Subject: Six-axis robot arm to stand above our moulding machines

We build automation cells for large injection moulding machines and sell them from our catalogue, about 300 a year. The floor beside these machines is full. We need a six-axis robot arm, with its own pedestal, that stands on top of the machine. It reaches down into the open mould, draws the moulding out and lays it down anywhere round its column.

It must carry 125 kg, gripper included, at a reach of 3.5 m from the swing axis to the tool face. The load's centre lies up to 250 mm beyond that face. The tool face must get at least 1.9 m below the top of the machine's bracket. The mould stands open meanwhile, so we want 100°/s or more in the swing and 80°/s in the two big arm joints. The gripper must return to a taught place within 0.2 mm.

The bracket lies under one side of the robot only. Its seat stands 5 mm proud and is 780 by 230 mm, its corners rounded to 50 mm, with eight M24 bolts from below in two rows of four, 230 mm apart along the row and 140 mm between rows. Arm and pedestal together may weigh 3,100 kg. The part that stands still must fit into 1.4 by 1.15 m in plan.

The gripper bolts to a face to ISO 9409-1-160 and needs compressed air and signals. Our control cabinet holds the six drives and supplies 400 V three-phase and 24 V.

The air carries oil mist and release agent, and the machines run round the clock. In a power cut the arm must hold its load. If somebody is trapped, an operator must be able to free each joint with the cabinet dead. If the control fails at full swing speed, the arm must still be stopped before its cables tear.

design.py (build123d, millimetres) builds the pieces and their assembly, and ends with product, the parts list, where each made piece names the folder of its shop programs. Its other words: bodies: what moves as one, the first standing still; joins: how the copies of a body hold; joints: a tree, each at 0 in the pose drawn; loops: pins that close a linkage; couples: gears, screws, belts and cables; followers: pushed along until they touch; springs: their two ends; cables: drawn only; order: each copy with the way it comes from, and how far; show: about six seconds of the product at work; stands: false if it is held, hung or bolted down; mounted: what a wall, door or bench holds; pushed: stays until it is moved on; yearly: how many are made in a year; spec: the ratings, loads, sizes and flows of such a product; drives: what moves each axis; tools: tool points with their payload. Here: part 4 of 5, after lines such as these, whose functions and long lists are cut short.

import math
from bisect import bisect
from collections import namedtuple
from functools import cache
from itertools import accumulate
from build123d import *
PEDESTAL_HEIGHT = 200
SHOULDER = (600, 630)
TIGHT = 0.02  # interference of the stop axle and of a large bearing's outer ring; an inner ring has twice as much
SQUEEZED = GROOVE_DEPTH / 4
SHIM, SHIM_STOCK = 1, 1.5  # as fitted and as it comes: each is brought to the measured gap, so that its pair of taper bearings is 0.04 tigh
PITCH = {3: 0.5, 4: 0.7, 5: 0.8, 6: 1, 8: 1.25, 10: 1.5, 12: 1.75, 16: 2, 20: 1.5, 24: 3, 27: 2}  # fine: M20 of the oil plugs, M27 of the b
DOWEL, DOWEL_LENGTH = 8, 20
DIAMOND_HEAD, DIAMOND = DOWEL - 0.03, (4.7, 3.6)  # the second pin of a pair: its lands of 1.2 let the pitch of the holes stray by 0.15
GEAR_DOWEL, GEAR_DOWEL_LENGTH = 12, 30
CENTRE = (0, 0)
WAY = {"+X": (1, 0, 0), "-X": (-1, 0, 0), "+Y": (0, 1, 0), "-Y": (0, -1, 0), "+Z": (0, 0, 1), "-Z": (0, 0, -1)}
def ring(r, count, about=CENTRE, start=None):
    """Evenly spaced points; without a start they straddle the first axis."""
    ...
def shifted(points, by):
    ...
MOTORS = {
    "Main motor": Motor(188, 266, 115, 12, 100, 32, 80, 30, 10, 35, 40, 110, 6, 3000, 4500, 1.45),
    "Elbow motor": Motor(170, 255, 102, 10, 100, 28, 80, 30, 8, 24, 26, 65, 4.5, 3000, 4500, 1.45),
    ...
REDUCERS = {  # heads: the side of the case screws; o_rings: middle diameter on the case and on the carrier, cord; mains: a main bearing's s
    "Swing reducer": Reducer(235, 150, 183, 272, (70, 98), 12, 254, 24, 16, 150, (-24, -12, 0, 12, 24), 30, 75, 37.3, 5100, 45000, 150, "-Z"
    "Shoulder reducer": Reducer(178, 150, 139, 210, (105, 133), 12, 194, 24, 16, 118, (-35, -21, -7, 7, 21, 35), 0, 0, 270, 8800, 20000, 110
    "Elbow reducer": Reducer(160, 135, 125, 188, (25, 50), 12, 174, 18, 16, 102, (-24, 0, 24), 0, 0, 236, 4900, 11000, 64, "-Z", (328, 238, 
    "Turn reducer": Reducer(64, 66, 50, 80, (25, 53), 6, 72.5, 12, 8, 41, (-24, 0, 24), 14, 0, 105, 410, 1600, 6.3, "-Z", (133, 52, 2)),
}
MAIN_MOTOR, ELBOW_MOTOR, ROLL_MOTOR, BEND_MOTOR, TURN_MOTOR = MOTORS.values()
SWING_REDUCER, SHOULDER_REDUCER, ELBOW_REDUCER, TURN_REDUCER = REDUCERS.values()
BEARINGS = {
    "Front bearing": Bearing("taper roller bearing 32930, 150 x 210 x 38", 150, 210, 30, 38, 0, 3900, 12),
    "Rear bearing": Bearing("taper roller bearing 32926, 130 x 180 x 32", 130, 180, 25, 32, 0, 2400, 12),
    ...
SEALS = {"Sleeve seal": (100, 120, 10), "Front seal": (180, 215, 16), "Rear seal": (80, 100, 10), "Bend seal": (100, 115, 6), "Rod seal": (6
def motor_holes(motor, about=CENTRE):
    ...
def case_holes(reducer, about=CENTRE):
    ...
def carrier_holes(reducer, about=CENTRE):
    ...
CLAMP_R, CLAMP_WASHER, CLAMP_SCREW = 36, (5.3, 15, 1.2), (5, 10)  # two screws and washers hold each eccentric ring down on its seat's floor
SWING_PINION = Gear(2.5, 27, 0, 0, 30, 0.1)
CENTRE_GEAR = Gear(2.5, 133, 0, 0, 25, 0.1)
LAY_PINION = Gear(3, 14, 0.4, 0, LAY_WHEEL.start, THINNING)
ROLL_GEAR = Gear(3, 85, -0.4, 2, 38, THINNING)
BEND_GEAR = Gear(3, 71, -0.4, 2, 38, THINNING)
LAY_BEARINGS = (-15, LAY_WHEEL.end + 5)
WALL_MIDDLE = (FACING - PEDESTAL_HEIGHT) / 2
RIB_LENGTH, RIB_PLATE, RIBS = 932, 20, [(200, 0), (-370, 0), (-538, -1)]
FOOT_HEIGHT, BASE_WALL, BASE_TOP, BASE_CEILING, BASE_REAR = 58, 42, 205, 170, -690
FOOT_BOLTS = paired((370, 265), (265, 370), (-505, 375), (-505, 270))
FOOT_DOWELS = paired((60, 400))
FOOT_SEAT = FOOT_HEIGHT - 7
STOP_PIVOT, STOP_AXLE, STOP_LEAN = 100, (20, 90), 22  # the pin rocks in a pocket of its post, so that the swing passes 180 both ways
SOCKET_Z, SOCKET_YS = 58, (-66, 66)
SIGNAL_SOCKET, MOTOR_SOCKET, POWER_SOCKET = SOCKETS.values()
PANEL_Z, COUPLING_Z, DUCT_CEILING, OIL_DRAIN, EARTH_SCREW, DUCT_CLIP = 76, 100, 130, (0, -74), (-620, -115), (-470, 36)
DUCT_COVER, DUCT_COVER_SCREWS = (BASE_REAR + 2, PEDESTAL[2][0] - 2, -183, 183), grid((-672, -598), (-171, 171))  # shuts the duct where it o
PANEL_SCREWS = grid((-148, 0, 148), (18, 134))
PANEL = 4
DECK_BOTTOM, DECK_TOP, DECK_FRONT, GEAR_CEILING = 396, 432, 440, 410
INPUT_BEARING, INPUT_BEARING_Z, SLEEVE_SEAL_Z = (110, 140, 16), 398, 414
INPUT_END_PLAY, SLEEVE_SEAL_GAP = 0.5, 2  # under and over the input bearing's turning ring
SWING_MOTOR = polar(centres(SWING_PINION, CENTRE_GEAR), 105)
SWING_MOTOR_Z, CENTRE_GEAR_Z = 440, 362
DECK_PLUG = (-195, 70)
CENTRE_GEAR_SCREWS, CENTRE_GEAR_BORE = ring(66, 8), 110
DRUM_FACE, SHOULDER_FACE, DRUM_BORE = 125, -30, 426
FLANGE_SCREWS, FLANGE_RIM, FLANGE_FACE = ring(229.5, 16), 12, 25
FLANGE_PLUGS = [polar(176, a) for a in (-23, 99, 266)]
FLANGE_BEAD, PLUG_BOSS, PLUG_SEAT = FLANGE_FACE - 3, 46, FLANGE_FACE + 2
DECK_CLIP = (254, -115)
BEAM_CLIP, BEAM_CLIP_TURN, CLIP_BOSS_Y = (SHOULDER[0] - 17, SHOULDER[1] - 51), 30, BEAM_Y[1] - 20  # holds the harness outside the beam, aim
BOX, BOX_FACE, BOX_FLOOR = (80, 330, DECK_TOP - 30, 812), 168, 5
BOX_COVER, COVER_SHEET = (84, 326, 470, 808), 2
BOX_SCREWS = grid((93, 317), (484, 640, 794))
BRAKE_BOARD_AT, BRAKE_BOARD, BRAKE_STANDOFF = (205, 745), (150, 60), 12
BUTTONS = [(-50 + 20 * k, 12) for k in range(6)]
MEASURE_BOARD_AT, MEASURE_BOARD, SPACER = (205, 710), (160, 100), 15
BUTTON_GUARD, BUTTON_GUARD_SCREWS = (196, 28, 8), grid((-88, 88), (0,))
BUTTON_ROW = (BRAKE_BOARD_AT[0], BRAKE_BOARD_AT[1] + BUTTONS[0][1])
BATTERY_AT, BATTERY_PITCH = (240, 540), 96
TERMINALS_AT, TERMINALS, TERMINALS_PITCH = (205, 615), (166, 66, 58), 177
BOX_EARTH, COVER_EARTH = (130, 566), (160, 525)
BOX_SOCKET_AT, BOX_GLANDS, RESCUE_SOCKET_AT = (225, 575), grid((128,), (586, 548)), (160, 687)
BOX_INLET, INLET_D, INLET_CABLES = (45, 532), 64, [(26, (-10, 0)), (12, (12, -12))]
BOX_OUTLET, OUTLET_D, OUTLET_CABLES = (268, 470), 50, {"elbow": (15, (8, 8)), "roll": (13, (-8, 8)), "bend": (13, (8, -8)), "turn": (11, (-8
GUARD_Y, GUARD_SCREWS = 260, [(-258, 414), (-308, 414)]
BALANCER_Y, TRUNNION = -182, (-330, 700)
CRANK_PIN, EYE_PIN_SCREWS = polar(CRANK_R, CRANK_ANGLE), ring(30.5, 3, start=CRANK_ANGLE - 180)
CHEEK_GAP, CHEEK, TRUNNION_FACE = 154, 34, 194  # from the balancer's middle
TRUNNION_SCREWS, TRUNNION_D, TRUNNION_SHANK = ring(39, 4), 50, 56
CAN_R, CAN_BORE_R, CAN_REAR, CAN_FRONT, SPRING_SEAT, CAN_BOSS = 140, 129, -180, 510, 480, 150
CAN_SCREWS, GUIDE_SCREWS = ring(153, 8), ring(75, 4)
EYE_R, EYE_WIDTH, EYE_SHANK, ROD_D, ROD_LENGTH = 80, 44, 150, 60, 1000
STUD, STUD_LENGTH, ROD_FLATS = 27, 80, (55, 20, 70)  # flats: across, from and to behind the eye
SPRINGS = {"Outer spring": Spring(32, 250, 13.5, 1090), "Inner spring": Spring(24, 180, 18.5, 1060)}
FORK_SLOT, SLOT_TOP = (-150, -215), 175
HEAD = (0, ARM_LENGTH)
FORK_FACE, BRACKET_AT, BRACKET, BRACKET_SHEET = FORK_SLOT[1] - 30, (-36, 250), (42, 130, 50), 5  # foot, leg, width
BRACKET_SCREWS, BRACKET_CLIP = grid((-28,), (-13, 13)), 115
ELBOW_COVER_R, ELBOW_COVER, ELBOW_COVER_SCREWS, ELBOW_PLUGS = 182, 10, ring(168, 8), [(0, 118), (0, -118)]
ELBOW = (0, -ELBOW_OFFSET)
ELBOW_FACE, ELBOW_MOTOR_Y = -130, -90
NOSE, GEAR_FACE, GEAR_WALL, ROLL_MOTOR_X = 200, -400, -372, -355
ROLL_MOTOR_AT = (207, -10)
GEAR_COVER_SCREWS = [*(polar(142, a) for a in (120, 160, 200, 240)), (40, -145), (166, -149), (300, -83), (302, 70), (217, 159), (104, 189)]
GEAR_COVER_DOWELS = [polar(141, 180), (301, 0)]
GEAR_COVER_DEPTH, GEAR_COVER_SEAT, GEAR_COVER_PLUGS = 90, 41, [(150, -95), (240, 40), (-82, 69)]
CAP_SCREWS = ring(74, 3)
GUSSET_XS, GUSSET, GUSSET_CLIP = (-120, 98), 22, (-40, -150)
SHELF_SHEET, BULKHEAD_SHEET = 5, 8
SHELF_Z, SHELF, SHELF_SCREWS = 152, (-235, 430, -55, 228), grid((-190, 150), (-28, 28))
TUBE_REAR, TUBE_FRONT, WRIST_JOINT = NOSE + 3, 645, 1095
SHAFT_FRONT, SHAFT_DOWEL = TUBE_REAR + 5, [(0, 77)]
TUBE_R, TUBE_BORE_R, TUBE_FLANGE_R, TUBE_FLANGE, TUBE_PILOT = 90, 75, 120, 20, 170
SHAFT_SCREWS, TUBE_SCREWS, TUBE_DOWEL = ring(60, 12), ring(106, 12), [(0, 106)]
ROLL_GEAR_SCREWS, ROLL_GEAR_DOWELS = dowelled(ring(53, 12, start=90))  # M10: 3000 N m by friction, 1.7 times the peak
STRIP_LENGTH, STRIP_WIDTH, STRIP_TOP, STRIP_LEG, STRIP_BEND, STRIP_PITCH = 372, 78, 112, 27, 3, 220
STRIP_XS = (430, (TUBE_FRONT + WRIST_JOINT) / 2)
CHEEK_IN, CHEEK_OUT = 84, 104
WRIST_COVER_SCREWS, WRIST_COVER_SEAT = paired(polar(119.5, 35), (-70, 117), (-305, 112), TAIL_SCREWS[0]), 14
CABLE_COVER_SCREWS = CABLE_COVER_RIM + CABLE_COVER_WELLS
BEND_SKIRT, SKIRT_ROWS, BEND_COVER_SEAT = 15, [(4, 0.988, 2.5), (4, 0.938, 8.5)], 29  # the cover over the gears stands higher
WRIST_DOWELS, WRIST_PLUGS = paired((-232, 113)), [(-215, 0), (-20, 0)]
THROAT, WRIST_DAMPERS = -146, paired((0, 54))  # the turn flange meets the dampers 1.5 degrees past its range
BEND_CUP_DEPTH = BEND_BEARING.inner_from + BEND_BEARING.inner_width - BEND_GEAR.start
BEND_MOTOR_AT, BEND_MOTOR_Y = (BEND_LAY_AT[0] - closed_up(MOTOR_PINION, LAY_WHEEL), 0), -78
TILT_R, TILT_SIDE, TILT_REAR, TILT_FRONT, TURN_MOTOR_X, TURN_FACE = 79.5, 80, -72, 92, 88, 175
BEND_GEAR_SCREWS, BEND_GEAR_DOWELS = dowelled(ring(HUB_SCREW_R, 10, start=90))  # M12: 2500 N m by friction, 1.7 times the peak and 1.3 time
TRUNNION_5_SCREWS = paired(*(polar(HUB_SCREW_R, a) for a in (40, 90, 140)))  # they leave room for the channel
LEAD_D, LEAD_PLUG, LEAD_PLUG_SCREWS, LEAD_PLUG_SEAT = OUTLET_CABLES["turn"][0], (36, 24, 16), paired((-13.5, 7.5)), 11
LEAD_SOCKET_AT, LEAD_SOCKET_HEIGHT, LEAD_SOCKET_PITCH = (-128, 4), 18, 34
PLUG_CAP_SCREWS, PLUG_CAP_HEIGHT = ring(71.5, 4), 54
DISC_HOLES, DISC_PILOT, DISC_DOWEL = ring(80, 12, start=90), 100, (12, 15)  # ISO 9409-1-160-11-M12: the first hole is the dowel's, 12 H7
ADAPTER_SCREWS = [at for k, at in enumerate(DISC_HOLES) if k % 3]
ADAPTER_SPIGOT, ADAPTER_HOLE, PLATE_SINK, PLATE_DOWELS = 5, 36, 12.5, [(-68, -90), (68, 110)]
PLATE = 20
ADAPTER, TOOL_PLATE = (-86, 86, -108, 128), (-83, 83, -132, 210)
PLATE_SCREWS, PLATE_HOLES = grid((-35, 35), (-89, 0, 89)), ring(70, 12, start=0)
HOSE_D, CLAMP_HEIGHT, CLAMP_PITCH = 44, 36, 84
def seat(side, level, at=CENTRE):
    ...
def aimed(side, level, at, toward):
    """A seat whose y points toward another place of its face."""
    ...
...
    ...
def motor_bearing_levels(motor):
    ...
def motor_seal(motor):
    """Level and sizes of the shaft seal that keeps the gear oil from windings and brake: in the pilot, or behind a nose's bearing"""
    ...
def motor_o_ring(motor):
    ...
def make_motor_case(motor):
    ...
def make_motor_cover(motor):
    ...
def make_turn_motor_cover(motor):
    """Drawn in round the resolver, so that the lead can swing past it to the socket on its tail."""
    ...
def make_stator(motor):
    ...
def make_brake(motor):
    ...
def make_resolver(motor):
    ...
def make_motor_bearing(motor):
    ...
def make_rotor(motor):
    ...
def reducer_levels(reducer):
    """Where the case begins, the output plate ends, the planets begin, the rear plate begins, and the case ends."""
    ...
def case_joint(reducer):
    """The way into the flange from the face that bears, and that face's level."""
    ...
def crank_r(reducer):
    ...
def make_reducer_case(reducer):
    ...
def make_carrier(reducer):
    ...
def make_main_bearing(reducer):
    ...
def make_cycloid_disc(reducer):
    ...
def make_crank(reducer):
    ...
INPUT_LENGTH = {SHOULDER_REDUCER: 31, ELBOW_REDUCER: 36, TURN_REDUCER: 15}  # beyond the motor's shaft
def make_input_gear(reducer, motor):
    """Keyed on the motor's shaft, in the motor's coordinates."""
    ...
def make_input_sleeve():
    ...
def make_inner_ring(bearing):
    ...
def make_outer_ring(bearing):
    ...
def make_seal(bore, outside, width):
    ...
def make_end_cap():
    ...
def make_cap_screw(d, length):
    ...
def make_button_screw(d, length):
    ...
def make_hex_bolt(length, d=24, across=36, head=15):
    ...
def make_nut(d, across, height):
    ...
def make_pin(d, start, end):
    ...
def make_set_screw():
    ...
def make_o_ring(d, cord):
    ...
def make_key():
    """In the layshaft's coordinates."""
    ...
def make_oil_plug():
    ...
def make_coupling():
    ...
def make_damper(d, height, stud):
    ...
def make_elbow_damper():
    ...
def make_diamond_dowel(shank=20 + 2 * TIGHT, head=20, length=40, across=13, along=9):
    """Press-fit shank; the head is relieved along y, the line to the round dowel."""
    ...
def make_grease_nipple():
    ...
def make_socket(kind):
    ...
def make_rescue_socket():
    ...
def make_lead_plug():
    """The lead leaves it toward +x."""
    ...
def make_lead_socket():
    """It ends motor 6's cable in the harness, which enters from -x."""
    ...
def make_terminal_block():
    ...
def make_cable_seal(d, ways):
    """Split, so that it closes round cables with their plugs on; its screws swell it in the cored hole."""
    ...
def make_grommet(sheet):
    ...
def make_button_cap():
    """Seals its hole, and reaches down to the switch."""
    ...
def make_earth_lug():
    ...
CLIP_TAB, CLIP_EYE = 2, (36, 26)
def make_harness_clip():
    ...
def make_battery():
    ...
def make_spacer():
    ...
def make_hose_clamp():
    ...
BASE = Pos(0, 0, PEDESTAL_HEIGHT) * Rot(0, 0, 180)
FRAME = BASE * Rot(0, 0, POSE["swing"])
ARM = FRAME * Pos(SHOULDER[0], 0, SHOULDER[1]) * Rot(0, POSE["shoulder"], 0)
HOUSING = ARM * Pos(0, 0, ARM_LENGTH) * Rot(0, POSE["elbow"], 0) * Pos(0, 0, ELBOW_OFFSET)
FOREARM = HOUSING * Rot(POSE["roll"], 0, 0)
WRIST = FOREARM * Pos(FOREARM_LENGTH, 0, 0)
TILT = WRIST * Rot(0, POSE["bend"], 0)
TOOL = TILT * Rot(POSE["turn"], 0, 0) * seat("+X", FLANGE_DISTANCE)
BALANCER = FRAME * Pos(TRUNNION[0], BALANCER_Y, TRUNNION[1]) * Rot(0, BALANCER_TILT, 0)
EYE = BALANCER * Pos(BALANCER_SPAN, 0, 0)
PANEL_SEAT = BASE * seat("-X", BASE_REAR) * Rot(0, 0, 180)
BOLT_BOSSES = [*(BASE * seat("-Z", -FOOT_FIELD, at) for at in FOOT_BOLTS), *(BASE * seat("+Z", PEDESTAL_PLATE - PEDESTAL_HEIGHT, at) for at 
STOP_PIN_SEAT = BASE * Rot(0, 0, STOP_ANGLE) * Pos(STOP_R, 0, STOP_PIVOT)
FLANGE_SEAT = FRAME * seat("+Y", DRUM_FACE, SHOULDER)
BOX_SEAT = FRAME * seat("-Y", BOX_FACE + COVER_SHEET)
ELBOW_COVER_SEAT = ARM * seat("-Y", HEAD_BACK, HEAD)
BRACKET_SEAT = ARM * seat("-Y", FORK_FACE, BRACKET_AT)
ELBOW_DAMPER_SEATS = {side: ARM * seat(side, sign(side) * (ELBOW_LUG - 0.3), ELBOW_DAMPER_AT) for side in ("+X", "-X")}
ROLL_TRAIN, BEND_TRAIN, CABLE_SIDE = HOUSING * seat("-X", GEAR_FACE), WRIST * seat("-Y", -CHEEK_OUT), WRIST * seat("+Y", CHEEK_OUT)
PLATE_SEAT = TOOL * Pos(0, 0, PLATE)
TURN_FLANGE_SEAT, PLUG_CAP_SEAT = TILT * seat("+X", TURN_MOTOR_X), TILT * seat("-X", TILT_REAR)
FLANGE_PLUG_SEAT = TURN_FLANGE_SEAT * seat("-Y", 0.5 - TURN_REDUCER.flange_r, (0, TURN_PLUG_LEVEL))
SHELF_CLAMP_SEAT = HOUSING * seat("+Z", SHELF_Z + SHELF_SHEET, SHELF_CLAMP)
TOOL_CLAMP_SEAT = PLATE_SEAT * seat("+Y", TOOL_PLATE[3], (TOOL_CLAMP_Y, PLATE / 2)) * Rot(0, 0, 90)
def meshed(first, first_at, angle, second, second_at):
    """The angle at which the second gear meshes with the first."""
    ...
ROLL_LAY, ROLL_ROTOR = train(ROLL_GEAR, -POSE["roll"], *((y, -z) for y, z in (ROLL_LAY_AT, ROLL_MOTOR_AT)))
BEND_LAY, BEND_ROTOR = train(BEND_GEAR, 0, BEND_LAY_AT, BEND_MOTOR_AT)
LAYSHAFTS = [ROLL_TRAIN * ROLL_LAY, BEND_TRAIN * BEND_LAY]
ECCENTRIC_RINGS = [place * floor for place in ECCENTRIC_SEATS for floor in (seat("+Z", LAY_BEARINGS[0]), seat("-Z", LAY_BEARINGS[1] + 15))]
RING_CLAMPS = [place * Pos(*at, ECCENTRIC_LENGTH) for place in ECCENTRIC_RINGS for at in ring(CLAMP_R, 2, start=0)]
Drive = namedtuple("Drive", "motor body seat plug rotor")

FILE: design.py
DRIVES = {
    "swing": Drive("Main motor", "frame", FRAME * seat("+Z", SWING_MOTOR_Z, SWING_MOTOR), 0, Rot(0, 0, meshed(CENTRE_GEAR, CENTRE, 0, SWING_PINION, SWING_MOTOR))),
    "shoulder": Drive("Main motor", "frame", FLANGE_SEAT * Pos(0, 0, FLANGE_FACE), 90, Rot()),
    "elbow": Drive("Elbow motor", "arm housing", HOUSING * seat("+Y", ELBOW_MOTOR_Y, ELBOW), 0, Rot()),
    "roll": Drive("Roll motor", "arm housing", HOUSING * seat("+X", ROLL_MOTOR_X, ROLL_MOTOR_AT), -90, ROLL_ROTOR),
    "bend": Drive("Bend motor", "forearm", WRIST * seat("+Y", BEND_MOTOR_Y, BEND_MOTOR_AT), 180, BEND_ROTOR),
    "turn": Drive("Turn motor", "tilt housing", TILT * seat("-X", TURN_MOTOR_X), 0, Rot()),
}
STATOR = {axis: drive.seat * Rot(0, 0, drive.plug) for axis, drive in DRIVES.items()}
ROTOR = {axis: drive.seat * drive.rotor for axis, drive in DRIVES.items()}
LEAD_SOCKET_SEAT = WRIST * seat("+Y", CHEEK_OUT, LEAD_SOCKET_AT) * Rot(0, 0, 90)
LEAD_PLUG_SEATS = {"forearm": LEAD_SOCKET_SEAT * Pos(0, 0, LEAD_SOCKET_HEIGHT), "tilt housing": STATOR["turn"] * Pos(0, 0, TURN_MOTOR.length)}
# by reducer: body and place of its case, body and place of its carrier
GEARBOXES = {
    "Swing reducer": ("frame", FRAME * seat("+Z", BASE_TOP), "base", BASE * seat("+Z", BASE_TOP)),
    "Shoulder reducer": ("frame", FRAME * seat("+Y", SHOULDER_FACE, SHOULDER), "lower arm", ARM * seat("+Y", SHOULDER_FACE)),
    "Elbow reducer": ("lower arm", ARM * seat("-Y", ELBOW_FACE, HEAD), "arm housing", HOUSING * seat("-Y", ELBOW_FACE, ELBOW)),
    "Turn reducer": ("tilt housing", TILT * seat("-X", TURN_FACE), "tool", TOOL * seat("-Z", DISC_BACK)),
}
CASE = {name: box[1] for name, box in GEARBOXES.items()}
CARRIER = {name: box[3] for name, box in GEARBOXES.items()}
# by joint: body, mouth of the groove, middle diameter, cord
O_RINGS = {
    **{f"{axis} motor": (drive.body, drive.seat, *motor_o_ring(MOTORS[drive.motor])) for axis, drive in DRIVES.items()},
    **{f"{name} case": (GEARBOXES[name][0], CASE[name] * seat(*case_joint(r)), *r.o_rings[::2]) for name, r in REDUCERS.items()},
    **{f"{name} carrier": (GEARBOXES[name][2], CARRIER[name], *r.o_rings[1:]) for name, r in REDUCERS.items()},
    "motor flange": ("frame", FLANGE_SEAT * seat("-Z", 0), FLANGE_O_RING, 4),
    "elbow cover": ("lower arm", ELBOW_COVER_SEAT * seat("-Z", 0), ELBOW_O_RING, 4),
    "roll gear": ("forearm", FOREARM * seat("+X", SHAFT_REAR), GEAR_O_RING, 2),
}
# body, and the seat under the screw, with x along the cables
CLIPS = {
    "duct": ("base", BASE * seat("-Z", DUCT_CEILING, DUCT_CLIP)),
    "deck": ("frame", FRAME * seat("+Z", DECK_TOP, DECK_CLIP) * Rot(0, 0, -90)),
    "beam": ("frame", FRAME * seat("-Y", CLIP_BOSS_Y, BEAM_CLIP) * Rot(0, 0, BEAM_CLIP_TURN)),
    "bracket": ("lower arm", BRACKET_SEAT * seat("+X", 0, (0, BRACKET_CLIP))),
    "elbow": ("lower arm", ELBOW_COVER_SEAT * Pos(*ELBOW_COVER_SCREWS[2], ELBOW_COVER) * Rot(0, 0, -90)),
    "gusset": ("arm housing", HOUSING * seat("+X", GUSSET_XS[1] + GUSSET, GUSSET_CLIP) * Rot(0, 0, 180)),
}
EARTH_LUGS = [BASE * seat("-Z", DUCT_CEILING, EARTH_SCREW), FRAME * seat("+Y", BOX_FLOOR, BOX_EARTH) * Rot(0, 0, 180), BOX_SEAT * Pos(*COVER_EARTH, COVER_SHEET) * Rot(0, 0, -90)]
COUPLINGS = [BASE * seat("-Z", BASE_CEILING, OIL_DRAIN), *(PANEL_SEAT * Pos(y, COUPLING_Z, PANEL) for y in SOCKET_YS)]  # oil drain, air inlet, oil outlet

# Cap screws are of class 12.9, tightened by torque and set in thread locker.
# By joint: body, link, side of the heads, level under the heads, places, size, length
Screws = namedtuple("Screws", "body link side level at d length")


def motor_screws(axis, length):
    motor = MOTORS[DRIVES[axis].motor]
    return Screws(DRIVES[axis].body, DRIVES[axis].seat, "+Z", motor_flange(motor), motor_holes(motor), motor.screw, length)


def end_screw(axis, beyond, length):
    motor = MOTORS[DRIVES[axis].motor]
    return Screws(f"{axis} rotor", ROTOR[axis], "-Z", -motor.reach - beyond, [CENTRE], motor.end_screw, length)


def case_screws(name, length):
    reducer = REDUCERS[name]
    return Screws(GEARBOXES[name][0], CASE[name], reducer.heads, reducer.flange[reducer.heads == "+Z"], case_holes(reducer), reducer.screw, length)


def carrier_bolts(name, length):
    reducer = REDUCERS[name]
    return Screws(GEARBOXES[name][2], CARRIER[name], "+Z", reducer.length - reducer.bolt - 1, carrier_holes(reducer), reducer.bolt, length)


END_WASHER = 4
SCREWS = {
    "panel": Screws("base", BASE, "-X", BASE_REAR - PANEL, PANEL_SCREWS, 6, 16),
    "sockets": Screws("base", PANEL_SEAT, "+Z", PANEL + 5, PANEL_CUTS[0].at, 4, 10),
    "duct cover": Screws("base", BASE, "-Z", -COVER_SHEET, DUCT_COVER_SCREWS, 6, 12),
    "earth": Screws("base", EARTH_LUGS[0], "+Z", 1, [CENTRE], 6, 12),
    "frame earth": Screws("frame", EARTH_LUGS[1], "+Z", 1, [CENTRE], 6, 12),
    "cover earth": Screws("frame", BOX_SEAT, "-Z", 0, [COVER_EARTH], 6, 12),
    **{f"{name} clip": Screws(body, place, "+Z", CLIP_TAB, [CENTRE], 8, {"elbow": 25, "bracket": 16}.get(name, 12)) for name, (body, place) in CLIPS.items()},
    "swing carrier": Screws("base", BASE, "-Z", BASE_CEILING, carrier_holes(SWING_REDUCER), 16, 60),
    "swing case": case_screws("Swing reducer", 50),
    "centre gear": Screws("swing input", FRAME, "+Z", CENTRE_GEAR_Z + CENTRE_GEAR_HUB, CENTRE_GEAR_SCREWS, 8, 40),
    "swing motor": motor_screws("swing", 35),
    "swing rotor": end_screw("swing", END_WASHER, 25),
    "shoulder case": case_screws("Shoulder reducer", 50),
    "shoulder carrier": carrier_bolts("Shoulder reducer", 160),
    "motor flange": Screws("frame", FLANGE_SEAT, "+Z", FLANGE_RIM, FLANGE_SCREWS, 8, 25),
    "shoulder motor": motor_screws("shoulder", 30),
    "shoulder rotor": end_screw("shoulder", INPUT_LENGTH[SHOULDER_REDUCER], 50),
    "measurement board": Screws("frame", FRAME, "+Y", BOX_FLOOR + SPACER + BOARD, SPACER_HOLES, 3, 8),
    "battery": Screws("frame", FRAME, "+Y", BOX_FLOOR + 3, BATTERY_SCREWS, 4, 10),
    "terminals": Screws("frame", FRAME, "+Y", BOX_FLOOR + 3, TERMINAL_SCREWS, 4, 10),
    "button guard": Screws("frame", BOX_SEAT, "+Z", COVER_SHEET, shifted(BUTTON_GUARD_SCREWS, BUTTON_ROW), 4, 10),
    "brake board": Screws("frame", BOX_SEAT, "+Z", BRAKE_STANDOFF + BOARD, STANDOFF_HOLES, 3, 8),
    "box socket": Screws("frame", BOX_SEAT, "-Z", -5, BOX_SOCKET_SCREWS, 4, 12),
    "box cover": Screws("frame", BOX_SEAT, "-Z", 0, BOX_SCREWS, 6, 12),
    "guard": Screws("frame", FRAME, "+Y", GUARD_Y + PANEL, GUARD_SCREWS, 8, 16),
    "inner trunnion": Screws("frame", FRAME, "+Y", BALANCER_Y + TRUNNION_FACE + TRUNNION_FLANGE, shifted(TRUNNION_SCREWS, TRUNNION), 10, 30),
    "outer trunnion": Screws("frame", FRAME, "-Y", BALANCER_Y - TRUNNION_FACE - TRUNNION_FLANGE, shifted(TRUNNION_SCREWS, TRUNNION), 10, 30),
    "balancer cover": Screws("balancer", BALANCER, "-X", CAN_REAR - CAN_COVER_RIM, CAN_SCREWS, 10, 30),
    "guide tube": Screws("balancer", BALANCER, "+X", CAN_FRONT + GUIDE_FLANGE, GUIDE_SCREWS, 10, 30),
    "eye pin": Screws("lower arm", ARM, "-Y", PIN_SEAT - EYE_PIN_FLANGE, shifted(EYE_PIN_SCREWS, CRANK_PIN), 6, 16),
    "harness bracket": Screws("lower arm", BRACKET_SEAT, "+Z", BRACKET_SHEET, BRACKET_SCREWS, 8, 16),
    **{f"elbow damper {side}": Screws("lower arm", place, "+Z", 4, [CENTRE], 8, 16) for side, place in ELBOW_DAMPER_SEATS.items()},
    "elbow case": case_screws("Elbow reducer", 45),
    "elbow carrier": carrier_bolts("Elbow reducer", 140),
    "elbow cover": Screws("lower arm", ELBOW_COVER_SEAT, "+Z", ELBOW_COVER, ELBOW_COVER_SCREWS[:2] + ELBOW_COVER_SCREWS[3:], 8, 25),
    "elbow motor": motor_screws("elbow", 30),
    "elbow rotor": end_screw("elbow", INPUT_LENGTH[ELBOW_REDUCER], 50),
    "roll motor": motor_screws("roll", 30),
    "gear cover": Screws("arm housing", HOUSING, "-X", GEAR_FACE - GEAR_COVER_SEAT, GEAR_COVER_SCREWS, 6, 50),
    "cable cap": Screws("arm housing", HOUSING, "-X", GEAR_COVER_BACK - CAP_FOOT - CAP_WASHER[2], CAP_SCREWS, 6, 16),
    "shelf": Screws("arm housing", HOUSING, "+Z", SHELF_Z + SHELF_SHEET, SHELF_SCREWS, 10, 20),
    "shelf clamp": Screws("arm housing", HOUSING, "+Z", SHELF_Z + SHELF_SHEET + 8, SHELF_CLAMP_SCREWS, 8, 25),
    "bulkhead": Screws("arm housing", HOUSING, "-X", GEAR_FACE - BULKHEAD_SHEET, BULKHEAD_SCREWS, 8, 20),
    "forearm tube": Screws("forearm", FOREARM, "+X", TUBE_LEDGE, SHAFT_SCREWS, 12, 45),
    "roll gear": Screws("forearm", FOREARM, "-X", GEAR_FACE - ROLL_GEAR.end + GEAR_SINK, ROLL_GEAR_SCREWS, 10, 35),
    "extender": Screws("forearm", FOREARM, "+X", TUBE_FRONT + TUBE_FLANGE, TUBE_SCREWS, 12, 40),
    "wrist": Screws("forearm", FOREARM, "-X", WRIST_JOINT - TUBE_FLANGE, TUBE_SCREWS, 12, 40),
    "strips": Screws("forearm", FOREARM, "+Y", STRIP_TOP, [at for x in STRIP_XS for at in strip_screws(x)], 6, 12),
    "bend motor": motor_screws("bend", 25),
    "bend cover": Screws("forearm", BEND_TRAIN, "+Z", BEND_COVER_SEAT, WRIST_COVER_SCREWS, 6, 40),
    "cable cover": Screws("forearm", CABLE_SIDE, "+Z", WRIST_COVER_SEAT, CABLE_COVER_SCREWS, 6, 25),
    "bend gear": Screws("tilt housing", TILT, "-Y", -CHEEK_OUT - BEND_SCREW_SEAT, BEND_GEAR_SCREWS, 12, 65),
    "bend trunnion": Screws("tilt housing", TILT, "+Y", CHEEK_OUT + TRUNNION_5_FLANGE, TRUNNION_5_SCREWS, 10, 60),
    "turn motor": motor_screws("turn", 16),
    "lead socket": Screws("forearm", LEAD_SOCKET_SEAT, "+Z", 3, ring(LEAD_SOCKET_PITCH / 2, 2), 4, 10),
    **{f"{body} plug": Screws(body, place, "+Z", LEAD_PLUG_SEAT, LEAD_PLUG_SCREWS, 3, 16) for body, place in LEAD_PLUG_SEATS.items()},
    "plug cap": Screws("tilt housing", PLUG_CAP_SEAT, "+Z", CAP_FOOT + PLUG_CAP_WASHER[2], PLUG_CAP_SCREWS, 5, 16),
    "turn rotor": end_screw("turn", INPUT_LENGTH[TURN_REDUCER], 25),
    "turn case": case_screws("Turn reducer", 70),
    "tool disc": Screws("tool", TOOL, "+Z", DISC_SEAT, carrier_holes(TURN_REDUCER), 8, 20),
    "adapter plate": Screws("tool", TOOL, "+Z", PLATE - PLATE_SINK, ADAPTER_SCREWS, 12, 25),
    "tool plate": Screws("tool", PLATE_SEAT, "+Z", PLATE - PLATE_SINK + PLATE_WASHER[2], PLATE_SCREWS, 10, 25),
    "tool clamp": Screws("tool", PLATE_SEAT, "+Y", TOOL_PLATE[3] + 8, TOOL_CLAMP_SCREWS, 8, 25),
}
# body, place, and the piece that holds it
DOWELS = [
    ("arm housing", HOUSING * seat("-X", GEAR_FACE, GEAR_COVER_DOWELS[1]), "Arm housing-1"),
    ("forearm", FOREARM * seat("+X", TUBE_FRONT, TUBE_DOWEL[0]), "Forearm tube-1"),
    ("forearm", FOREARM * seat("-X", WRIST_JOINT, TUBE_DOWEL[0]), "Wrist fork-1"),
    ("forearm", BEND_TRAIN * Pos(*WRIST_DOWELS[0]), "Wrist fork-1"),
    ("forearm", FOREARM * seat("+X", SHAFT_FRONT, SHAFT_DOWEL[0]), "Roll shaft-1"),
    ("tool", PLATE_SEAT * Pos(*PLATE_DOWELS[0]), "Adapter plate-1"),
]
DIAMOND_PINS = [
    ("arm housing", HOUSING * aimed("-X", GEAR_FACE, *GEAR_COVER_DOWELS), "Arm housing-1"),
    ("forearm", BEND_TRAIN * aimed("+Z", 0, *WRIST_DOWELS[::-1]), "Wrist fork-1"),
    ("tool", PLATE_SEAT * aimed("+Z", 0, *PLATE_DOWELS[::-1]), "Adapter plate-1"),
]
GEAR_DOWELS = [
    *(("forearm", FOREARM * seat("-X", SHAFT_REAR, at), "Roll shaft-1") for at in ROLL_GEAR_DOWELS),
    *(("tilt housing", TILT * seat("-Y", 5 - TILT_SIDE, at), "Tilt housing-1") for at in BEND_GEAR_DOWELS),
]
OIL_PLUGS = [
    ("frame", FRAME * Pos(*DECK_PLUG, DECK_TOP)),
    *(("frame", FLANGE_SEAT * Pos(*at, PLUG_SEAT)) for at in FLANGE_PLUGS),
    *(("lower arm", ELBOW_COVER_SEAT * Pos(*at, ELBOW_COVER)) for at in ELBOW_PLUGS),
    *(("arm housing", HOUSING * seat("-X", GEAR_COVER_BACK, at)) for at in GEAR_COVER_PLUGS),
    *(("forearm", BEND_TRAIN * Pos(*at, WRIST_PLUG_SEAT)) for at in WRIST_PLUGS),
    ("tool", TOOL * Pos(0, 0, -8)),
]


def spot(link, *at):
    return [round(v, 3) for v in (link * Pos(*at) if at else link).position]


def heading(link, way="+Z"):
    return [round(v, 6) for v in ((link * Pos(*WAY.get(way, way))).position - link.position).normalized()]


# The tool hose hangs from the shelf, under the forearm and up past the wrist.
HOSE_PATH = Edge.make_spline(
    [spot(SHELF_CLAMP_SEAT, 16, 0, CLAMP_HEIGHT),
     *(spot(HOUSING, *p) for p in ((560, 190, 140), (700, 184, 22), (830, 157, -115), (950, 137, -204), (1100, 116, -257), (1290, 110, -270), (1440, 116, -256))),
     *(spot(FOREARM, *p) for p in ((1570, 190, -183), (1680, 204, -112), (1735, 190, -5), (1735, 135, 110), (1735, 62, 188))),
     spot(TOOL_CLAMP_SEAT, 16, 0, CLAMP_HEIGHT)], [heading(SHELF_CLAMP_SEAT, "+X"), heading(TOOL_CLAMP_SEAT, "-X")])
HOSE_FLEX, GUARD_TURNS = 0.76, 68  # the share of its length where it starts to follow the tool; turns of its spiral guard


def motors(name, make, places=STATOR):
    part = make(MOTORS[name])
    return [places[axis] * part for axis, drive in DRIVES.items() if drive.motor == name]


def motor_bearings(name):
    part = make_motor_bearing(MOTORS[name])
    return [STATOR[axis] * Pos(0, 0, z) * part for axis, drive in DRIVES.items() if drive.motor == name for z in motor_bearing_levels(MOTORS[name])]


def motor_seals(name):
    level, sizes = motor_seal(MOTORS[name])
    return each(make_seal(*sizes), (STATOR[axis] * Pos(0, 0, level) for axis, drive in DRIVES.items() if drive.motor == name))


def main_bearings(name):
    start, plate, *_, end = reducer_levels(REDUCERS[name])
    return each(make_main_bearing(REDUCERS[name]), (CASE[name] * Pos(0, 0, z) for z in (start, end - plate + start)))


def cycloid_discs(name):
    _, plate, planets, *_ = reducer_levels(REDUCERS[name])
    return each(make_cycloid_disc(REDUCERS[name]), (CARRIER[name] * Pos(0, 0, z + 0.25) for z in (plate, (plate + planets) / 2)))


def cranks(name):
    return each(make_crank(REDUCERS[name]), (CARRIER[name] * Pos(*at) for at in ring(crank_r(REDUCERS[name]), 3)))


def screws(d, length):
    return [s.link * seat(s.side, s.level, at) * make_cap_screw(d, length) for s in SCREWS.values() if (s.d, s.length) == (d, length) for at in s.at]


def o_rings(bore, cord):
    return each(make_o_ring(bore + cord, cord), (mouth * Pos(0, 0, SQUEEZED * cord / 2) for _, mouth, *size in O_RINGS.values() if size == [bore + cord, cord]))


def each(part, places):
    return [place * part for place in places]


if __name__ == "__main__":
    bearing_seats = {
        "Front bearing": [HOUSING * seat("+X", FRONT_BEARING_X)],
        "Rear bearing": [HOUSING * seat("-X", REAR_BEARING_X)],
        "Bend bearing": [side * Pos(0, 0, -BEND_CUP_DEPTH) for side in (BEND_TRAIN, CABLE_SIDE)],
        "Layshaft bearing": [lay * end for lay in LAYSHAFTS for end in (seat("-Z", LAY_PINION.start), seat("+Z", LAY_BEARINGS[1]))],
        "Eye bearing": [EYE * seat("-Y", 18)],
    }
    inner_rings = {name: each(make_inner_ring(BEARINGS[name]), places) for name, places in bearing_seats.items()}
    outer_rings = {name: each(make_outer_ring(BEARINGS[name]), places) for name, places in bearing_seats.items()}
    both_sides = ("+Y", "-Y")
    assembly = Compound(children=[
        BASE * Pos(0, 0, -PEDESTAL_HEIGHT) * make_pedestal_bottom(),  # Pedestal bottom-1
        BASE * Pos(0, 0, -FOOT_FIELD) * make_pedestal_top(),  # Pedestal top-1
        BASE * Pos(0, 0, WALL_MIDDLE) * make_pedestal_wall(),  # Pedestal wall-1
        *each(make_pedestal_rib(), (BASE * seat("-X", x, (y, WALL_MIDDLE)) for x, y in RIBS)),  # Pedestal rib
        *each(make_bolt_boss(), BOLT_BOSSES),  # Bolt boss
        BASE * Pos(*FOOT_DOWELS[0], -20) * make_pin(20, 0, 40),  # Guide dowel-1
        BASE * Pos(*FOOT_DOWELS[1], -20) * make_diamond_dowel(),  # Diamond dowel-1
        *each(make_ring(25, 44, 4), (BASE * Pos(*at, FOOT_SEAT) for at in FOOT_BOLTS)),  # Foot washer
        *each(make_hex_bolt(120), (BASE * Pos(*at, FOOT_SEAT + 4) for at in FOOT_BOLTS)),  # Foot bolt
        BASE * make_base(),  # Base-1
        PANEL_SEAT * make_connector_panel(),  # Connector panel-1
        BASE * Pos(0, 0, -COVER_SHEET) * make_duct_cover(),  # Duct cover-1
        PANEL_SEAT * Pos(SOCKET_YS[0], SOCKET_Z, PANEL) * make_socket(SIGNAL_SOCKET),  # Socket-1
        PANEL_SEAT * Pos(SOCKET_YS[1], SOCKET_Z, PANEL) * make_socket(POWER_SOCKET),  # Power socket-1
        BASE * Pos(0, 0, BASE_TOP) * make_cable_sleeve(),  # Cable sleeve-1
        STOP_PIN_SEAT * make_stop_pin(),  # Stop pin-1
        STOP_PIN_SEAT * seat("+X", -STOP_AXLE[1] / 2) * make_stop_axle(),  # Stop axle-1
        *each(make_earth_lug(), EARTH_LUGS),  # Earth lug
        EARTH_LUGS[2] * Pos(0, 0, 1) * make_nut(6, 10, 5.2),  # Earth nut-1
        *each(make_coupling(), COUPLINGS),  # Coupling
        *each(make_nut(20, 30, 10), [*(place * seat("-Z", -PANEL) for place in COUPLINGS[1:]), BOX_SEAT * Pos(*RESCUE_SOCKET_AT, COVER_SHEET)]),  # Coupling nut
        *each(make_harness_clip(), (place for _, place in CLIPS.values())),  # Harness clip
        FRAME * make_frame(),  # Frame-1
        FRAME * Pos(0, 0, SLEEVE_SEAL_Z + SLEEVE_SEAL_GAP) * make_seal(*SEALS["Sleeve seal"]),  # Sleeve seal-1
        FRAME * Pos(0, 0, CENTRE_GEAR_Z - CENTRE_GEAR_FACING) * make_centre_gear(),  # Centre gear-1
        FRAME * Pos(0, 0, CENTRE_GEAR_Z + CENTRE_GEAR_HUB) * make_bearing_spacer(),  # Bearing spacer-1
        ROTOR["swing"] * Pos(0, 0, -MAIN_MOTOR.reach) * make_swing_pinion(),  # Swing pinion-1
        ROTOR["swing"] * seat("-Z", -MAIN_MOTOR.reach) * make_ring(10.5, 40, END_WASHER),  # End washer-1
        FLANGE_SEAT * make_motor_flange(),  # Motor flange-1
        BOX_SEAT * make_box_cover(),  # Box cover-1
        *each(make_ring(3, 4.2, BRAKE_STANDOFF), (BOX_SEAT * Pos(*at) for at in STANDOFF_HOLES)),  # Standoff
        *each(make_nut(4, 7, 3.2), (BOX_SEAT * Pos(*at, COVER_SHEET) for at in BOX_SOCKET_SCREWS)),  # Socket nut

        BOX_SEAT * seat("-Z", 0, BOX_SOCKET_AT) * Rot(0, 0, 90) * make_socket(MOTOR_SOCKET),  # Motor socket-1
        BOX_SEAT * seat("-Z", 0, RESCUE_SOCKET_AT) * make_rescue_socket(),  # Rescue socket-1
        *each(make_grommet(COVER_SHEET), (BOX_SEAT * seat("-Z", COVER_SHEET, at) for at in BOX_GLANDS)),  # Box grommet
        BOX_SEAT * seat("-Z", 0, BUTTON_ROW) * make_button_guard(),  # Button guard-1
        *each(make_button_cap(), (BOX_SEAT * Pos(*at) for at in shifted(BUTTONS, BRAKE_BOARD_AT))),  # Button cap
        BOX_SEAT * seat("-Z", BRAKE_STANDOFF + BOARD, BRAKE_BOARD_AT) * Rot(0, 0, 180) * make_brake_board(),  # Brake release board-1
        *each(make_spacer(), (FRAME * seat("+Y", BOX_FLOOR, at) for at in SPACER_HOLES)),  # Spacer
        FRAME * seat("+Y", BOX_FLOOR + SPACER, MEASURE_BOARD_AT) * Rot(0, 0, 180) * make_measurement_board(),  # Measurement board-1
        FRAME * seat("+Y", BOX_FLOOR, BATTERY_AT) * make_battery(),  # Battery-1
        FRAME * seat("+Y", BOX_FLOOR, TERMINALS_AT) * make_terminal_block(),  # Terminal block-1
        FRAME * seat("+X", BOX[0] + 4, BOX_INLET) * make_cable_seal(INLET_D, INLET_CABLES),  # Inlet seal-1
        FRAME * seat("-Y", 4, BOX_OUTLET) * make_cable_seal(OUTLET_D, OUTLET_CABLES.values()),  # Outlet seal-1
        FRAME * seat("-Y", GUARD_Y + PANEL) * make_guard(),  # Guard-1
        *each(make_damper(34, 25, 10), (FRAME * seat("+X", *place) for place in DAMPERS.values())),  # Damper
        BALANCER * make_balancer_housing(),  # Balancer housing-1
        BALANCER * seat("-X", CAN_REAR) * make_balancer_cover(),  # Balancer cover-1
        BALANCER * seat("+X", CAN_FRONT) * make_guide_tube(),  # Guide tube-1
        *each(make_ring(*GUIDE_BUSH), (BALANCER * seat("+X", CAN_FRONT + x) for x in (-GUIDE_LENGTH, FRONT_BUSH))),  # Guide bush
        BALANCER * seat("-X", CAN_FRONT + GUIDE_FLANGE) * make_seal(*SEALS["Rod seal"]),  # Rod seal-1
        *each(make_ring(*TRUNNION_BUSH), (BALANCER * seat(side, sign(side) * (CAN_BOSS - TRUNNION_BUSH[2])) for side in both_sides)),  # Trunnion bush
        *each(make_trunnion_pin(), (FRAME * seat(side, BALANCER_Y + sign(side) * TRUNNION_FACE, TRUNNION) for side in both_sides)),  # Trunnion pin
        *each(make_grease_nipple(), [*(FRAME * seat(side, BALANCER_Y + sign(side) * (TRUNNION_FACE + TRUNNION_FLANGE), TRUNNION) for side in both_sides), EYE * seat("+X", NIPPLE_SEAT)]),  # Grease nipple
        BALANCER * seat("-X", SPRING_SEAT) * make_outer_spring(),  # Outer spring-1
        BALANCER * seat("-X", SPRING_SEAT) * make_inner_spring(),  # Inner spring-1
        EYE * seat("+X", ROD_END) * make_piston(),  # Piston-1
        EYE * seat("-X", ROD_END + PISTON_BACK) * make_hex_bolt(60),  # Piston bolt-1
        EYE * seat("+X", ROD_END) * make_piston_rod(),  # Piston rod-1
        EYE * seat("+X", STUD_LENGTH / 2 - EYE_SHANK) * make_pin(STUD, -STUD_LENGTH, 0),  # Eye stud-1
        EYE * seat("-Y", 0) * make_rod_eye(),  # Rod eye-1
        *inner_rings["Eye bearing"],  # Eye bearing inner ring
        *outer_rings["Eye bearing"],  # Eye bearing outer ring
        ARM * make_lower_arm(),  # Lower arm-1
        ARM * seat("-Y", PIN_SEAT, CRANK_PIN) * make_eye_pin(),  # Eye pin-1
        ARM * seat("-Y", FORK_SLOT[0], CRANK_PIN) * make_ring(*EYE_SHIM),  # Eye shim-1
        ELBOW_COVER_SEAT * make_elbow_cover(),  # Elbow cover-1
        BRACKET_SEAT * make_harness_bracket(),  # Harness bracket-1
        *each(make_elbow_damper(), ELBOW_DAMPER_SEATS.values()),  # Elbow damper
        HOUSING * make_arm_housing(),  # Arm housing-1
        HOUSING * make_gear_cover(),  # Gear cover-1
        HOUSING * seat("-X", GEAR_COVER_BACK) * make_cable_cap(),  # Cable cap-1
        *each(make_ring(*CAP_WASHER), (HOUSING * seat("-X", GEAR_COVER_BACK - CAP_FOOT, at) for at in CAP_SCREWS)),  # Cap washer
        HOUSING * Pos(0, 0, SHELF_Z) * make_shelf(),  # Shelf-1
        HOUSING * seat("+X", GEAR_FACE - BULKHEAD_SHEET) * make_bulkhead(),  # Bulkhead-1
        *each(make_grommet(BULKHEAD_SHEET), (HOUSING * seat("+X", GEAR_FACE - BULKHEAD_SHEET, at) for at in BULKHEAD_GROMMETS)),  # Bulkhead grommet
        *inner_rings["Front bearing"],  # Front bearing inner ring
        *outer_rings["Front bearing"],  # Front bearing outer ring
        *inner_rings["Rear bearing"],  # Rear bearing inner ring
        *outer_rings["Rear bearing"],  # Rear bearing outer ring
        ROLL_TRAIN * Pos(0, 0, ROLL_GEAR.start - SHIM) * make_ring(130.2, 145, SHIM),  # Roll shim-1
        HOUSING * seat("+X", FRONT_SEAL_X) * make_seal(*SEALS["Front seal"]),  # Front seal-1
        HOUSING * seat("-X", GEAR_COVER_BACK + 10) * make_seal(*SEALS["Rear seal"]),  # Rear seal-1
        *each(make_layshaft(), LAYSHAFTS),  # Layshaft
        *each(make_lay_wheel(), LAYSHAFTS),  # Lay wheel
        *each(make_key(), LAYSHAFTS),  # Key
        *each(make_eccentric_ring(), ECCENTRIC_RINGS),  # Eccentric ring
        *each(make_ring(*CLAMP_WASHER), RING_CLAMPS),  # Clamp washer
        *each(make_button_screw(*CLAMP_SCREW), (place * Pos(0, 0, CLAMP_WASHER[2]) for place in RING_CLAMPS)),  # Clamp screw
        *inner_rings["Layshaft bearing"],  # Layshaft bearing inner ring
        *outer_rings["Layshaft bearing"],  # Layshaft bearing outer ring
        FOREARM * seat("-X", GEAR_FACE) * make_roll_gear(),  # Roll gear-1
        FOREARM * seat("-X", GEAR_FACE) * make_cable_tube(),  # Cable tube-1
        FOREARM * make_roll_shaft(),  # Roll shaft-1
        FOREARM * make_forearm_tube(),  # Forearm tube-1
        FOREARM * make_extender(),  # Extender-1
        *each(make_cable_strip(), (FOREARM * seat("-Y", STRIP_TOP, (x, 0)) for x in STRIP_XS)),  # Cable strip
        WRIST * make_wrist_fork(),  # Wrist fork-1
        BEND_TRAIN * make_bend_cover(),  # Bend cover-1
        CABLE_SIDE * make_cable_cover(),  # Cable cover-1
        *inner_rings["Bend bearing"],  # Bend bearing inner ring
        *outer_rings["Bend bearing"],  # Bend bearing outer ring
        *each(make_seal(*SEALS["Bend seal"]), (side * seat("-Z", -14) for side in (BEND_TRAIN, CABLE_SIDE))),  # Bend seal
        TILT * make_tilt_housing(),  # Tilt housing-1
        TILT * seat("-Y", -CHEEK_OUT) * make_bend_gear(),  # Bend gear-1
        TILT * seat("-Y", END_CAP[1] - CHEEK_OUT - BEND_GEAR.end) * make_end_cap(),  # End cap-1
        TILT * seat("+Y", CHEEK_OUT) * make_bend_trunnion(),  # Bend trunnion-1
        TILT * seat("+Y", CHEEK_OUT + HUB_END) * make_bend_shim(),  # Bend shim-1
        *each(make_damper(20, 15, 6), (WRIST * seat("+X", THROAT, at) for at in WRIST_DAMPERS)),  # Wrist damper
        TURN_FLANGE_SEAT * make_turn_flange(),  # Turn flange-1
        FLANGE_PLUG_SEAT * make_set_screw(),  # Flange plug-1
        LEAD_SOCKET_SEAT * make_lead_socket(),  # Lead socket-1
        *each(make_lead_plug(), LEAD_PLUG_SEATS.values()),  # Lead plug
        PLUG_CAP_SEAT * make_plug_cap(),  # Plug cap-1
        *each(make_ring(*PLUG_CAP_WASHER), (PLUG_CAP_SEAT * Pos(*at, CAP_FOOT) for at in PLUG_CAP_SCREWS)),  # Plug cap washer
        TOOL * make_tool_disc(),  # Tool disc-1
        TOOL * Pos(*DISC_HOLES[0], 1 - DISC_DOWEL[1]) * make_pin(DISC_DOWEL[0], 0, 30),  # Tool dowel-1
        TOOL * make_adapter_plate(),  # Adapter plate-1
        PLATE_SEAT * make_tool_plate(),  # Tool plate-1
        *each(make_ring(*PLATE_WASHER), (PLATE_SEAT * Pos(*at, PLATE - PLATE_SINK) for at in PLATE_SCREWS)),  # Plate washer
        *each(make_hose_clamp(), (SHELF_CLAMP_SEAT, TOOL_CLAMP_SEAT)),  # Hose clamp
        *each(make_nut(8, 13, 6.8), [*(HOUSING * seat("-Z", SHELF_Z, at) for at in SHELF_CLAMP_SCREWS), CLIPS["bracket"][1] * seat("-Z", -BRACKET_SHEET)]),  # Clamp nut
        *each(make_pin(DOWEL, 0, DOWEL_LENGTH), (place * Pos(0, 0, -DOWEL_LENGTH / 2) for _, place, _ in DOWELS)),  # Dowel
        *each(make_diamond_dowel(DOWEL + TIGHT, DIAMOND_HEAD, DOWEL_LENGTH, *DIAMOND), (place * Pos(0, 0, -DOWEL_LENGTH / 2) for _, place, _ in DIAMOND_PINS)),  # Diamond pin
        *each(make_pin(GEAR_DOWEL, 0, GEAR_DOWEL_LENGTH), (place * Pos(0, 0, -GEAR_DOWEL_LENGTH / 2) for _, place, _ in GEAR_DOWELS)),  # Gear dowel
        *each(make_oil_plug(), (place for _, place in OIL_PLUGS)),  # Oil plug
        CASE["Swing reducer"] * make_input_sleeve(),  # Swing reducer input-1
        FRAME * Pos(0, 0, INPUT_BEARING_Z) * make_ring(*INPUT_BEARING),  # Swing reducer input bearing-1
        ROTOR["shoulder"] * make_input_gear(SHOULDER_REDUCER, MAIN_MOTOR),  # Shoulder reducer input-1
        ROTOR["elbow"] * make_input_gear(ELBOW_REDUCER, ELBOW_MOTOR),  # Elbow reducer input-1
        ROTOR["turn"] * make_input_gear(TURN_REDUCER, TURN_MOTOR),  # Turn reducer input-1
        CASE["Swing reducer"] * make_reducer_case(SWING_REDUCER),  # Swing reducer case-1
        CARRIER["Swing reducer"] * make_carrier(SWING_REDUCER),  # Swing reducer carrier-1
        *main_bearings("Swing reducer"),  # Swing reducer main bearing
        *cycloid_discs("Swing reducer"),  # Swing reducer disc
        *cranks("Swing reducer"),  # Swing reducer crank
        CASE["Shoulder reducer"] * make_reducer_case(SHOULDER_REDUCER),  # Shoulder reducer case-1
        CARRIER["Shoulder reducer"] * make_carrier(SHOULDER_REDUCER),  # Shoulder reducer carrier-1
        *main_bearings("Shoulder reducer"),  # Shoulder reducer main bearing
        *cycloid_discs("Shoulder reducer"),  # Shoulder reducer disc
        *cranks("Shoulder reducer"),  # Shoulder reducer crank
        CASE["Elbow reducer"] * make_reducer_case(ELBOW_REDUCER),  # Elbow reducer case-1
        CARRIER["Elbow reducer"] * make_carrier(ELBOW_REDUCER),  # Elbow reducer carrier-1
        *main_bearings("Elbow reducer"),  # Elbow reducer main bearing
        *cycloid_discs("Elbow reducer"),  # Elbow reducer disc
        *cranks("Elbow reducer"),  # Elbow reducer crank
        CASE["Turn reducer"] * make_reducer_case(TURN_REDUCER),  # Turn reducer case-1
        CARRIER["Turn reducer"] * make_carrier(TURN_REDUCER),  # Turn reducer carrier-1
        *main_bearings("Turn reducer"),  # Turn reducer main bearing
        *cycloid_discs("Turn reducer"),  # Turn reducer disc
        *cranks("Turn reducer"),  # Turn reducer crank
        *motors("Main motor", make_motor_case),  # Main motor case
        *motors("Main motor", make_motor_cover),  # Main motor cover
        *motors("Main motor", make_stator),  # Main motor stator
        *motors("Main motor", make_rotor, ROTOR),  # Main motor rotor
        *motors("Main motor", make_brake),  # Main motor brake
        *motors("Main motor", make_resolver),  # Main motor resolver
        *motor_bearings("Main motor"),  # Main motor bearing
        *motor_seals("Main motor"),  # Main motor seal
        *motors("Elbow motor", make_motor_case),  # Elbow motor case
        *motors("Elbow motor", make_motor_cover),  # Elbow motor cover
        *motors("Elbow motor", make_stator),  # Elbow motor stator
        *motors("Elbow motor", make_rotor, ROTOR),  # Elbow motor rotor
        *motors("Elbow motor", make_brake),  # Elbow motor brake
        *motors("Elbow motor", make_resolver),  # Elbow motor resolver
        *motor_bearings("Elbow motor"),  # Elbow motor bearing
        *motor_seals("Elbow motor"),  # Elbow motor seal
        *motors("Roll motor", make_motor_case),  # Roll motor case
        *motors("Roll motor", make_motor_cover),  # Roll motor cover
        *motors("Roll motor", make_stator),  # Roll motor stator
        *motors("Roll motor", make_rotor, ROTOR),  # Roll motor rotor
        *motors("Roll motor", make_brake),  # Roll motor brake
        *motors("Roll motor", make_resolver),  # Roll motor resolver
        *motor_bearings("Roll motor"),  # Roll motor bearing
        *motor_seals("Roll motor"),  # Roll motor seal
        *motors("Bend motor", make_motor_case),  # Bend motor case
        *motors("Bend motor", make_motor_cover),  # Bend motor cover
        *motors("Bend motor", make_stator),  # Bend motor stator
        *motors("Bend motor", make_rotor, ROTOR),  # Bend motor rotor
        *motors("Bend motor", make_brake),  # Bend motor brake
        *motors("Bend motor", make_resolver),  # Bend motor resolver
        *motor_bearings("Bend motor"),  # Bend motor bearing
        *motor_seals("Bend motor"),  # Bend motor seal
        *motors("Turn motor", make_motor_case),  # Turn motor case
        *motors("Turn motor", make_turn_motor_cover),  # Turn motor cover
        *motors("Turn motor", make_stator),  # Turn motor stator
        *motors("Turn motor", make_rotor, ROTOR),  # Turn motor rotor
        *motors("Turn motor", make_brake),  # Turn motor brake
        *motors("Turn motor", make_resolver),  # Turn motor resolver
        *motor_bearings("Turn motor"),  # Turn motor bearing
        *motor_seals("Turn motor"),  # Turn motor seal
        *o_rings(50, 2),  # O-ring 50x2
        *o_rings(85, 2),  # O-ring 85x2
        *o_rings(131, 2),  # O-ring 131x2
        *o_rings(70, 3),  # O-ring 70x3
        *o_rings(90, 3),  # O-ring 90x3
        *o_rings(110, 3),  # O-ring 110x3
        *o_rings(235, 3),  # O-ring 235x3
        *o_rings(260, 3),  # O-ring 260x3
        *o_rings(325, 3),  # O-ring 325x3
        *o_rings(362, 3),  # O-ring 362x3
        *o_rings(480, 3),  # O-ring 480x3
        *o_rings(304, 4),  # O-ring 304x4
        *o_rings(434, 4),  # O-ring 434x4
        *screws(3, 8),  # Screw M3x8
        *screws(3, 16),  # Screw M3x16
        *screws(4, 10),  # Screw M4x10
        *screws(4, 12),  # Screw M4x12
        *screws(5, 16),  # Screw M5x16
        *screws(5, 25),  # Screw M5x25
        *screws(6, 12),  # Screw M6x12
        *screws(6, 16),  # Screw M6x16
        *screws(6, 25),  # Screw M6x25
        *screws(6, 40),  # Screw M6x40
        *screws(6, 50),  # Screw M6x50
        *screws(6, 70),  # Screw M6x70
        *screws(8, 12),  # Screw M8x12
        *screws(8, 16),  # Screw M8x16
        *screws(8, 20),  # Screw M8x20
        *screws(8, 25),  # Screw M8x25
        *screws(8, 40),  # Screw M8x40
        *screws(8, 50),  # Screw M8x50
        *screws(10, 20),  # Screw M10x20
        *screws(10, 25),  # Screw M10x25
        *screws(10, 30),  # Screw M10x30
        *screws(10, 35),  # Screw M10x35
        *screws(10, 50),  # Screw M10x50
        *screws(10, 60),  # Screw M10x60
        *screws(12, 25),  # Screw M12x25
        *screws(12, 30),  # Screw M12x30
        *screws(12, 35),  # Screw M12x35
        *screws(12, 40),  # Screw M12x40
        *screws(12, 45),  # Screw M12x45
        *screws(12, 50),  # Screw M12x50
        *screws(12, 65),  # Screw M12x65
        *screws(16, 60),  # Screw M16x60
        *screws(16, 140),  # Screw M16x140
        *screws(16, 160),  # Screw M16x160
    ])


# ================================================================ the product
ORANGE, PALE = "#e4521f paint", "#c5cfde paint"
IRON, SHEET, GEAR_STEEL, C45 = "ductile iron", "mild steel S235", "case-hardening steel 16MnCr5", "steel C45"
MADE = [
    (SHEET, PALE, "Pedestal bottom", "Pedestal top", "Pedestal wall", "Pedestal rib", "Guard", "Bulkhead"),
    (SHEET, ORANGE, "Connector panel", "Duct cover", "Box cover", "Elbow cover", "Shelf", "Cable strip"),
    (IRON, ORANGE, "Base", "Frame", "Motor flange", "Balancer housing", "Balancer cover", "Lower arm", "Arm housing", "Gear cover", "Forearm tube", "Extender", "Wrist fork", "Tilt housing"),
    (IRON, "cast iron", "Roll shaft"),
    ("aluminium A356", ORANGE, "Bend cover", "Cable cover"),
    (GEAR_STEEL, "steel", "Centre gear", "Swing pinion", "Layshaft", "Lay wheel", "Roll gear", "Bend gear"),
    (C45, "steel", "Cable sleeve", "Cable tube", "Bearing spacer", "Piston", "Bend trunnion", "Eccentric ring"),
    (SHEET, "steel", "Bend shim"),
    ("alloy steel 42CrMo4", ORANGE, "Stop pin"),
    (SHEET, ORANGE, "Harness bracket"),
    (C45, ORANGE, "Guide tube", "Rod eye", "Turn flange"),
    (C45, "zinc steel", "Adapter plate"),
    ("alloy steel 42CrMo4", "blackened steel", "Trunnion pin", "Eye pin", "Tool disc"),
    ("hardened shaft steel", "chrome", "Piston rod"),
    ("spring steel", "blackened steel", *SPRINGS),
    ("aluminium 6061-T6", "aluminium", "Tool plate"),
    ("aluminium 6061-T6", ORANGE, "Button guard"),
    ("PC-ABS", "#e4521f plastic", "Cable cap", "Plug cap"),
    ("FR4", "green plastic", "Brake release board", "Measurement board"),
    (SHEET, PALE, "Bolt boss"),
]
# part of a unit: finish, material, share of its mass in each copy, copies
MOTOR_PARTS = {"case": (ORANGE, "aluminium", 0.22, 1), "cover": (ORANGE, "aluminium", 0.02, 1), "stator": ("copper", "steel", 0.38, 1), "rotor": ("steel", "steel", 0.24, 1),
               "brake": ("blackened steel", "steel", 0.11, 1), "resolver": ("brass", "steel", 0.01, 1), "bearing": ("steel", "steel", 0.01, 2), "seal": ("black rubber", "rubber FKM", 0.0005, 1)}
REDUCER_PARTS = {"case": (ORANGE, "steel", 0.33, 1), "main bearing": ("blackened steel", "steel", 0.03, 2), "carrier": ("blackened steel", "steel", 0.47, 1),
                 "disc": ("steel", "steel", 0.053, 2), "crank": ("steel", "steel", 0.008, 3), "input": ("steel", "steel", 0.01, 1)}


def named(name, *numbers):
    return [f"{name}-{k}" for k in numbers]


def first(name, count):
    return named(name, *range(1, count + 1))


def one(*names):
    return [f"{name}-1" for name in names]


def eccentric_names(*numbers):
    return [copy for k in numbers for copy in (f"Eccentric ring-{k}", *named("Clamp washer", 2 * k - 1, 2 * k), *named("Clamp screw", 2 * k - 1, 2 * k))]


def screw_names(joint):
    own, before = SCREWS[joint], list(SCREWS.values())[:list(SCREWS).index(joint)]
    start = sum(len(s.at) for s in before if (s.d, s.length) == (own.d, own.length))
    return named(f"Screw M{own.d}x{own.length}", *range(start + 1, start + len(own.at) + 1))


def o_ring_name(joint):
    d, cord = size = O_RINGS[joint][2:]
    return f"O-ring {d - cord}x{cord}-{[name for name, other in O_RINGS.items() if other[2:] == size].index(joint) + 1}"


def motor_names(axis, parts=MOTOR_PARTS):
    name = DRIVES[axis].motor
    before = [drive.motor for drive in DRIVES.values()][:list(DRIVES).index(axis)].count(name)
    return [f"{name} {part}-{before * MOTOR_PARTS[part][3] + k + 1}" for part in parts for k in range(MOTOR_PARTS[part][3])]


def reducer_names(name, parts=("case", "main bearing", "carrier", "disc", "crank")):
    return [copy for part in parts for copy in first(f"{name} {part}", REDUCER_PARTS[part][3])]


def threads(d, start, end, places=(CENTRE,), male=False):
    return [{"male": male, "d": d, "pitch": PITCH[d], "from": [*at, start], "to": [*at, end]} for at in places]


def bought(name, finish, material, grams, tapped=()):
    return {"bought": name, "finish": finish, "material": material, "grams": round(grams), **({"threads": tapped} if tapped else {})}


pieces = {name: {"folder": name.lower().replace(" ", "_"), "material": material, "finish": finish} for material, finish, *names in MADE for name in names}
pieces |= {f"Screw M{s.d}x{s.length}": {"bought": f"ISO4762 M{s.d}x{s.length}", "finish": "blackened steel"} for s in SCREWS.values()}
pieces |= {name: {"bought": standard} for name, standard in {
    "Guide dowel": "ISO2338 20x40", "Dowel": "ISO2338 8x20", "Gear dowel": "ISO2338 12x30", "Tool dowel": "ISO2338 12x30", "Foot bolt": "ISO4017 M24x120", "Piston bolt": "ISO4017 M24x60",  # class 10.9
    "Foot washer": "ISO7089 M24", "Plate washer": "ISO7089 M10", "Cap washer": "ISO7089 M6", "Plug cap washer": "ISO7089 M5", "Standoff": "STANDOFF M3x12",
    "Socket nut": "ISO4032 M4", "Earth nut": "ISO4032 M6", "Clamp nut": "ISO4032 M8", "Coupling nut": "ISO4035 M20x1.5", "Clamp screw": "ISO7380 M5x10"}.items()}
pieces |= {f"O-ring {d - cord}x{cord}": {"bought": f"ORING {d - cord}x{cord}"} for _, _, d, cord in O_RINGS.values()}
for name, m in MOTORS.items():
    for part, (finish, material, share, _) in MOTOR_PARTS.items():
        end_thread = threads(m.end_screw, -m.reach, 2.6 * m.end_screw - m.reach) if part == "rotor" and m.keyed else ()
        rating = f"{m.kw} kW at {m.rpm} rpm, {m.torque} Nm at a standstill, {m.peak} Nm peak, {m.top_rpm} rpm at most, {m.kt} Nm an ampere"
        nose = "" if m.keyed else "bearing nose, hardened pinion ground with lead correction, "
        pieces[f"{name} {part}"] = bought(f"AC servo motor 400 V {rating}, frame {m.side}, with {nose}FKM shaft seal, 24 V brake, resolver and thermistor", finish, material, 1000 * m.kg * share, end_thread)
for name, r in REDUCERS.items():
    tapped_parts = {"carrier": r.tapped and threads(r.bolt, 0, r.tapped, carrier_holes(r)), "input": r.hollow and threads(8, CENTRE_GEAR_Z - BASE_TOP, CENTRE_GEAR_Z - BASE_TOP - 20, CENTRE_GEAR_SCREWS)}
    for part, (finish, material, share, _) in REDUCER_PARTS.items():
        rating = f"{r.rated} Nm, ratio {r.ratio}, with main bearings for a tilting moment of {r.tilting} Nm"
        pieces[f"{name} {part}"] = bought(f"two-stage cycloidal reducer {rating}, and output seal", finish, material, 1000 * r.kg * share, tapped_parts.get(part))
pieces["Turn motor cover"]["threads"] = threads(3, TURN_MOTOR.length, TURN_MOTOR.length - 6.5, LEAD_PLUG_SCREWS)
pieces["Swing reducer input"]["grams"] = 11_500
pieces["Swing reducer input bearing"] = {**pieces["Swing reducer main bearing"], "grams": 500}
for name, b in BEARINGS.items():
    halves = ("", "") if "sealed" in b.name else (", cone", ", cup") if b.taper else (", loose inner ring", ", outer ring with rollers")  # these are mounted apart
    pieces |= {f"{name} {part} ring": bought(b.name + half, "steel", "steel", b.grams * share) for part, half, share in zip(("inner", "outer"), halves, (0.35, 0.65))}
pieces |= {name: bought(f"radial shaft seal FKM {d} x {outside} x {width}", "black rubber", "rubber FKM", d * width / 14) for name, (d, outside, width) in SEALS.items()}
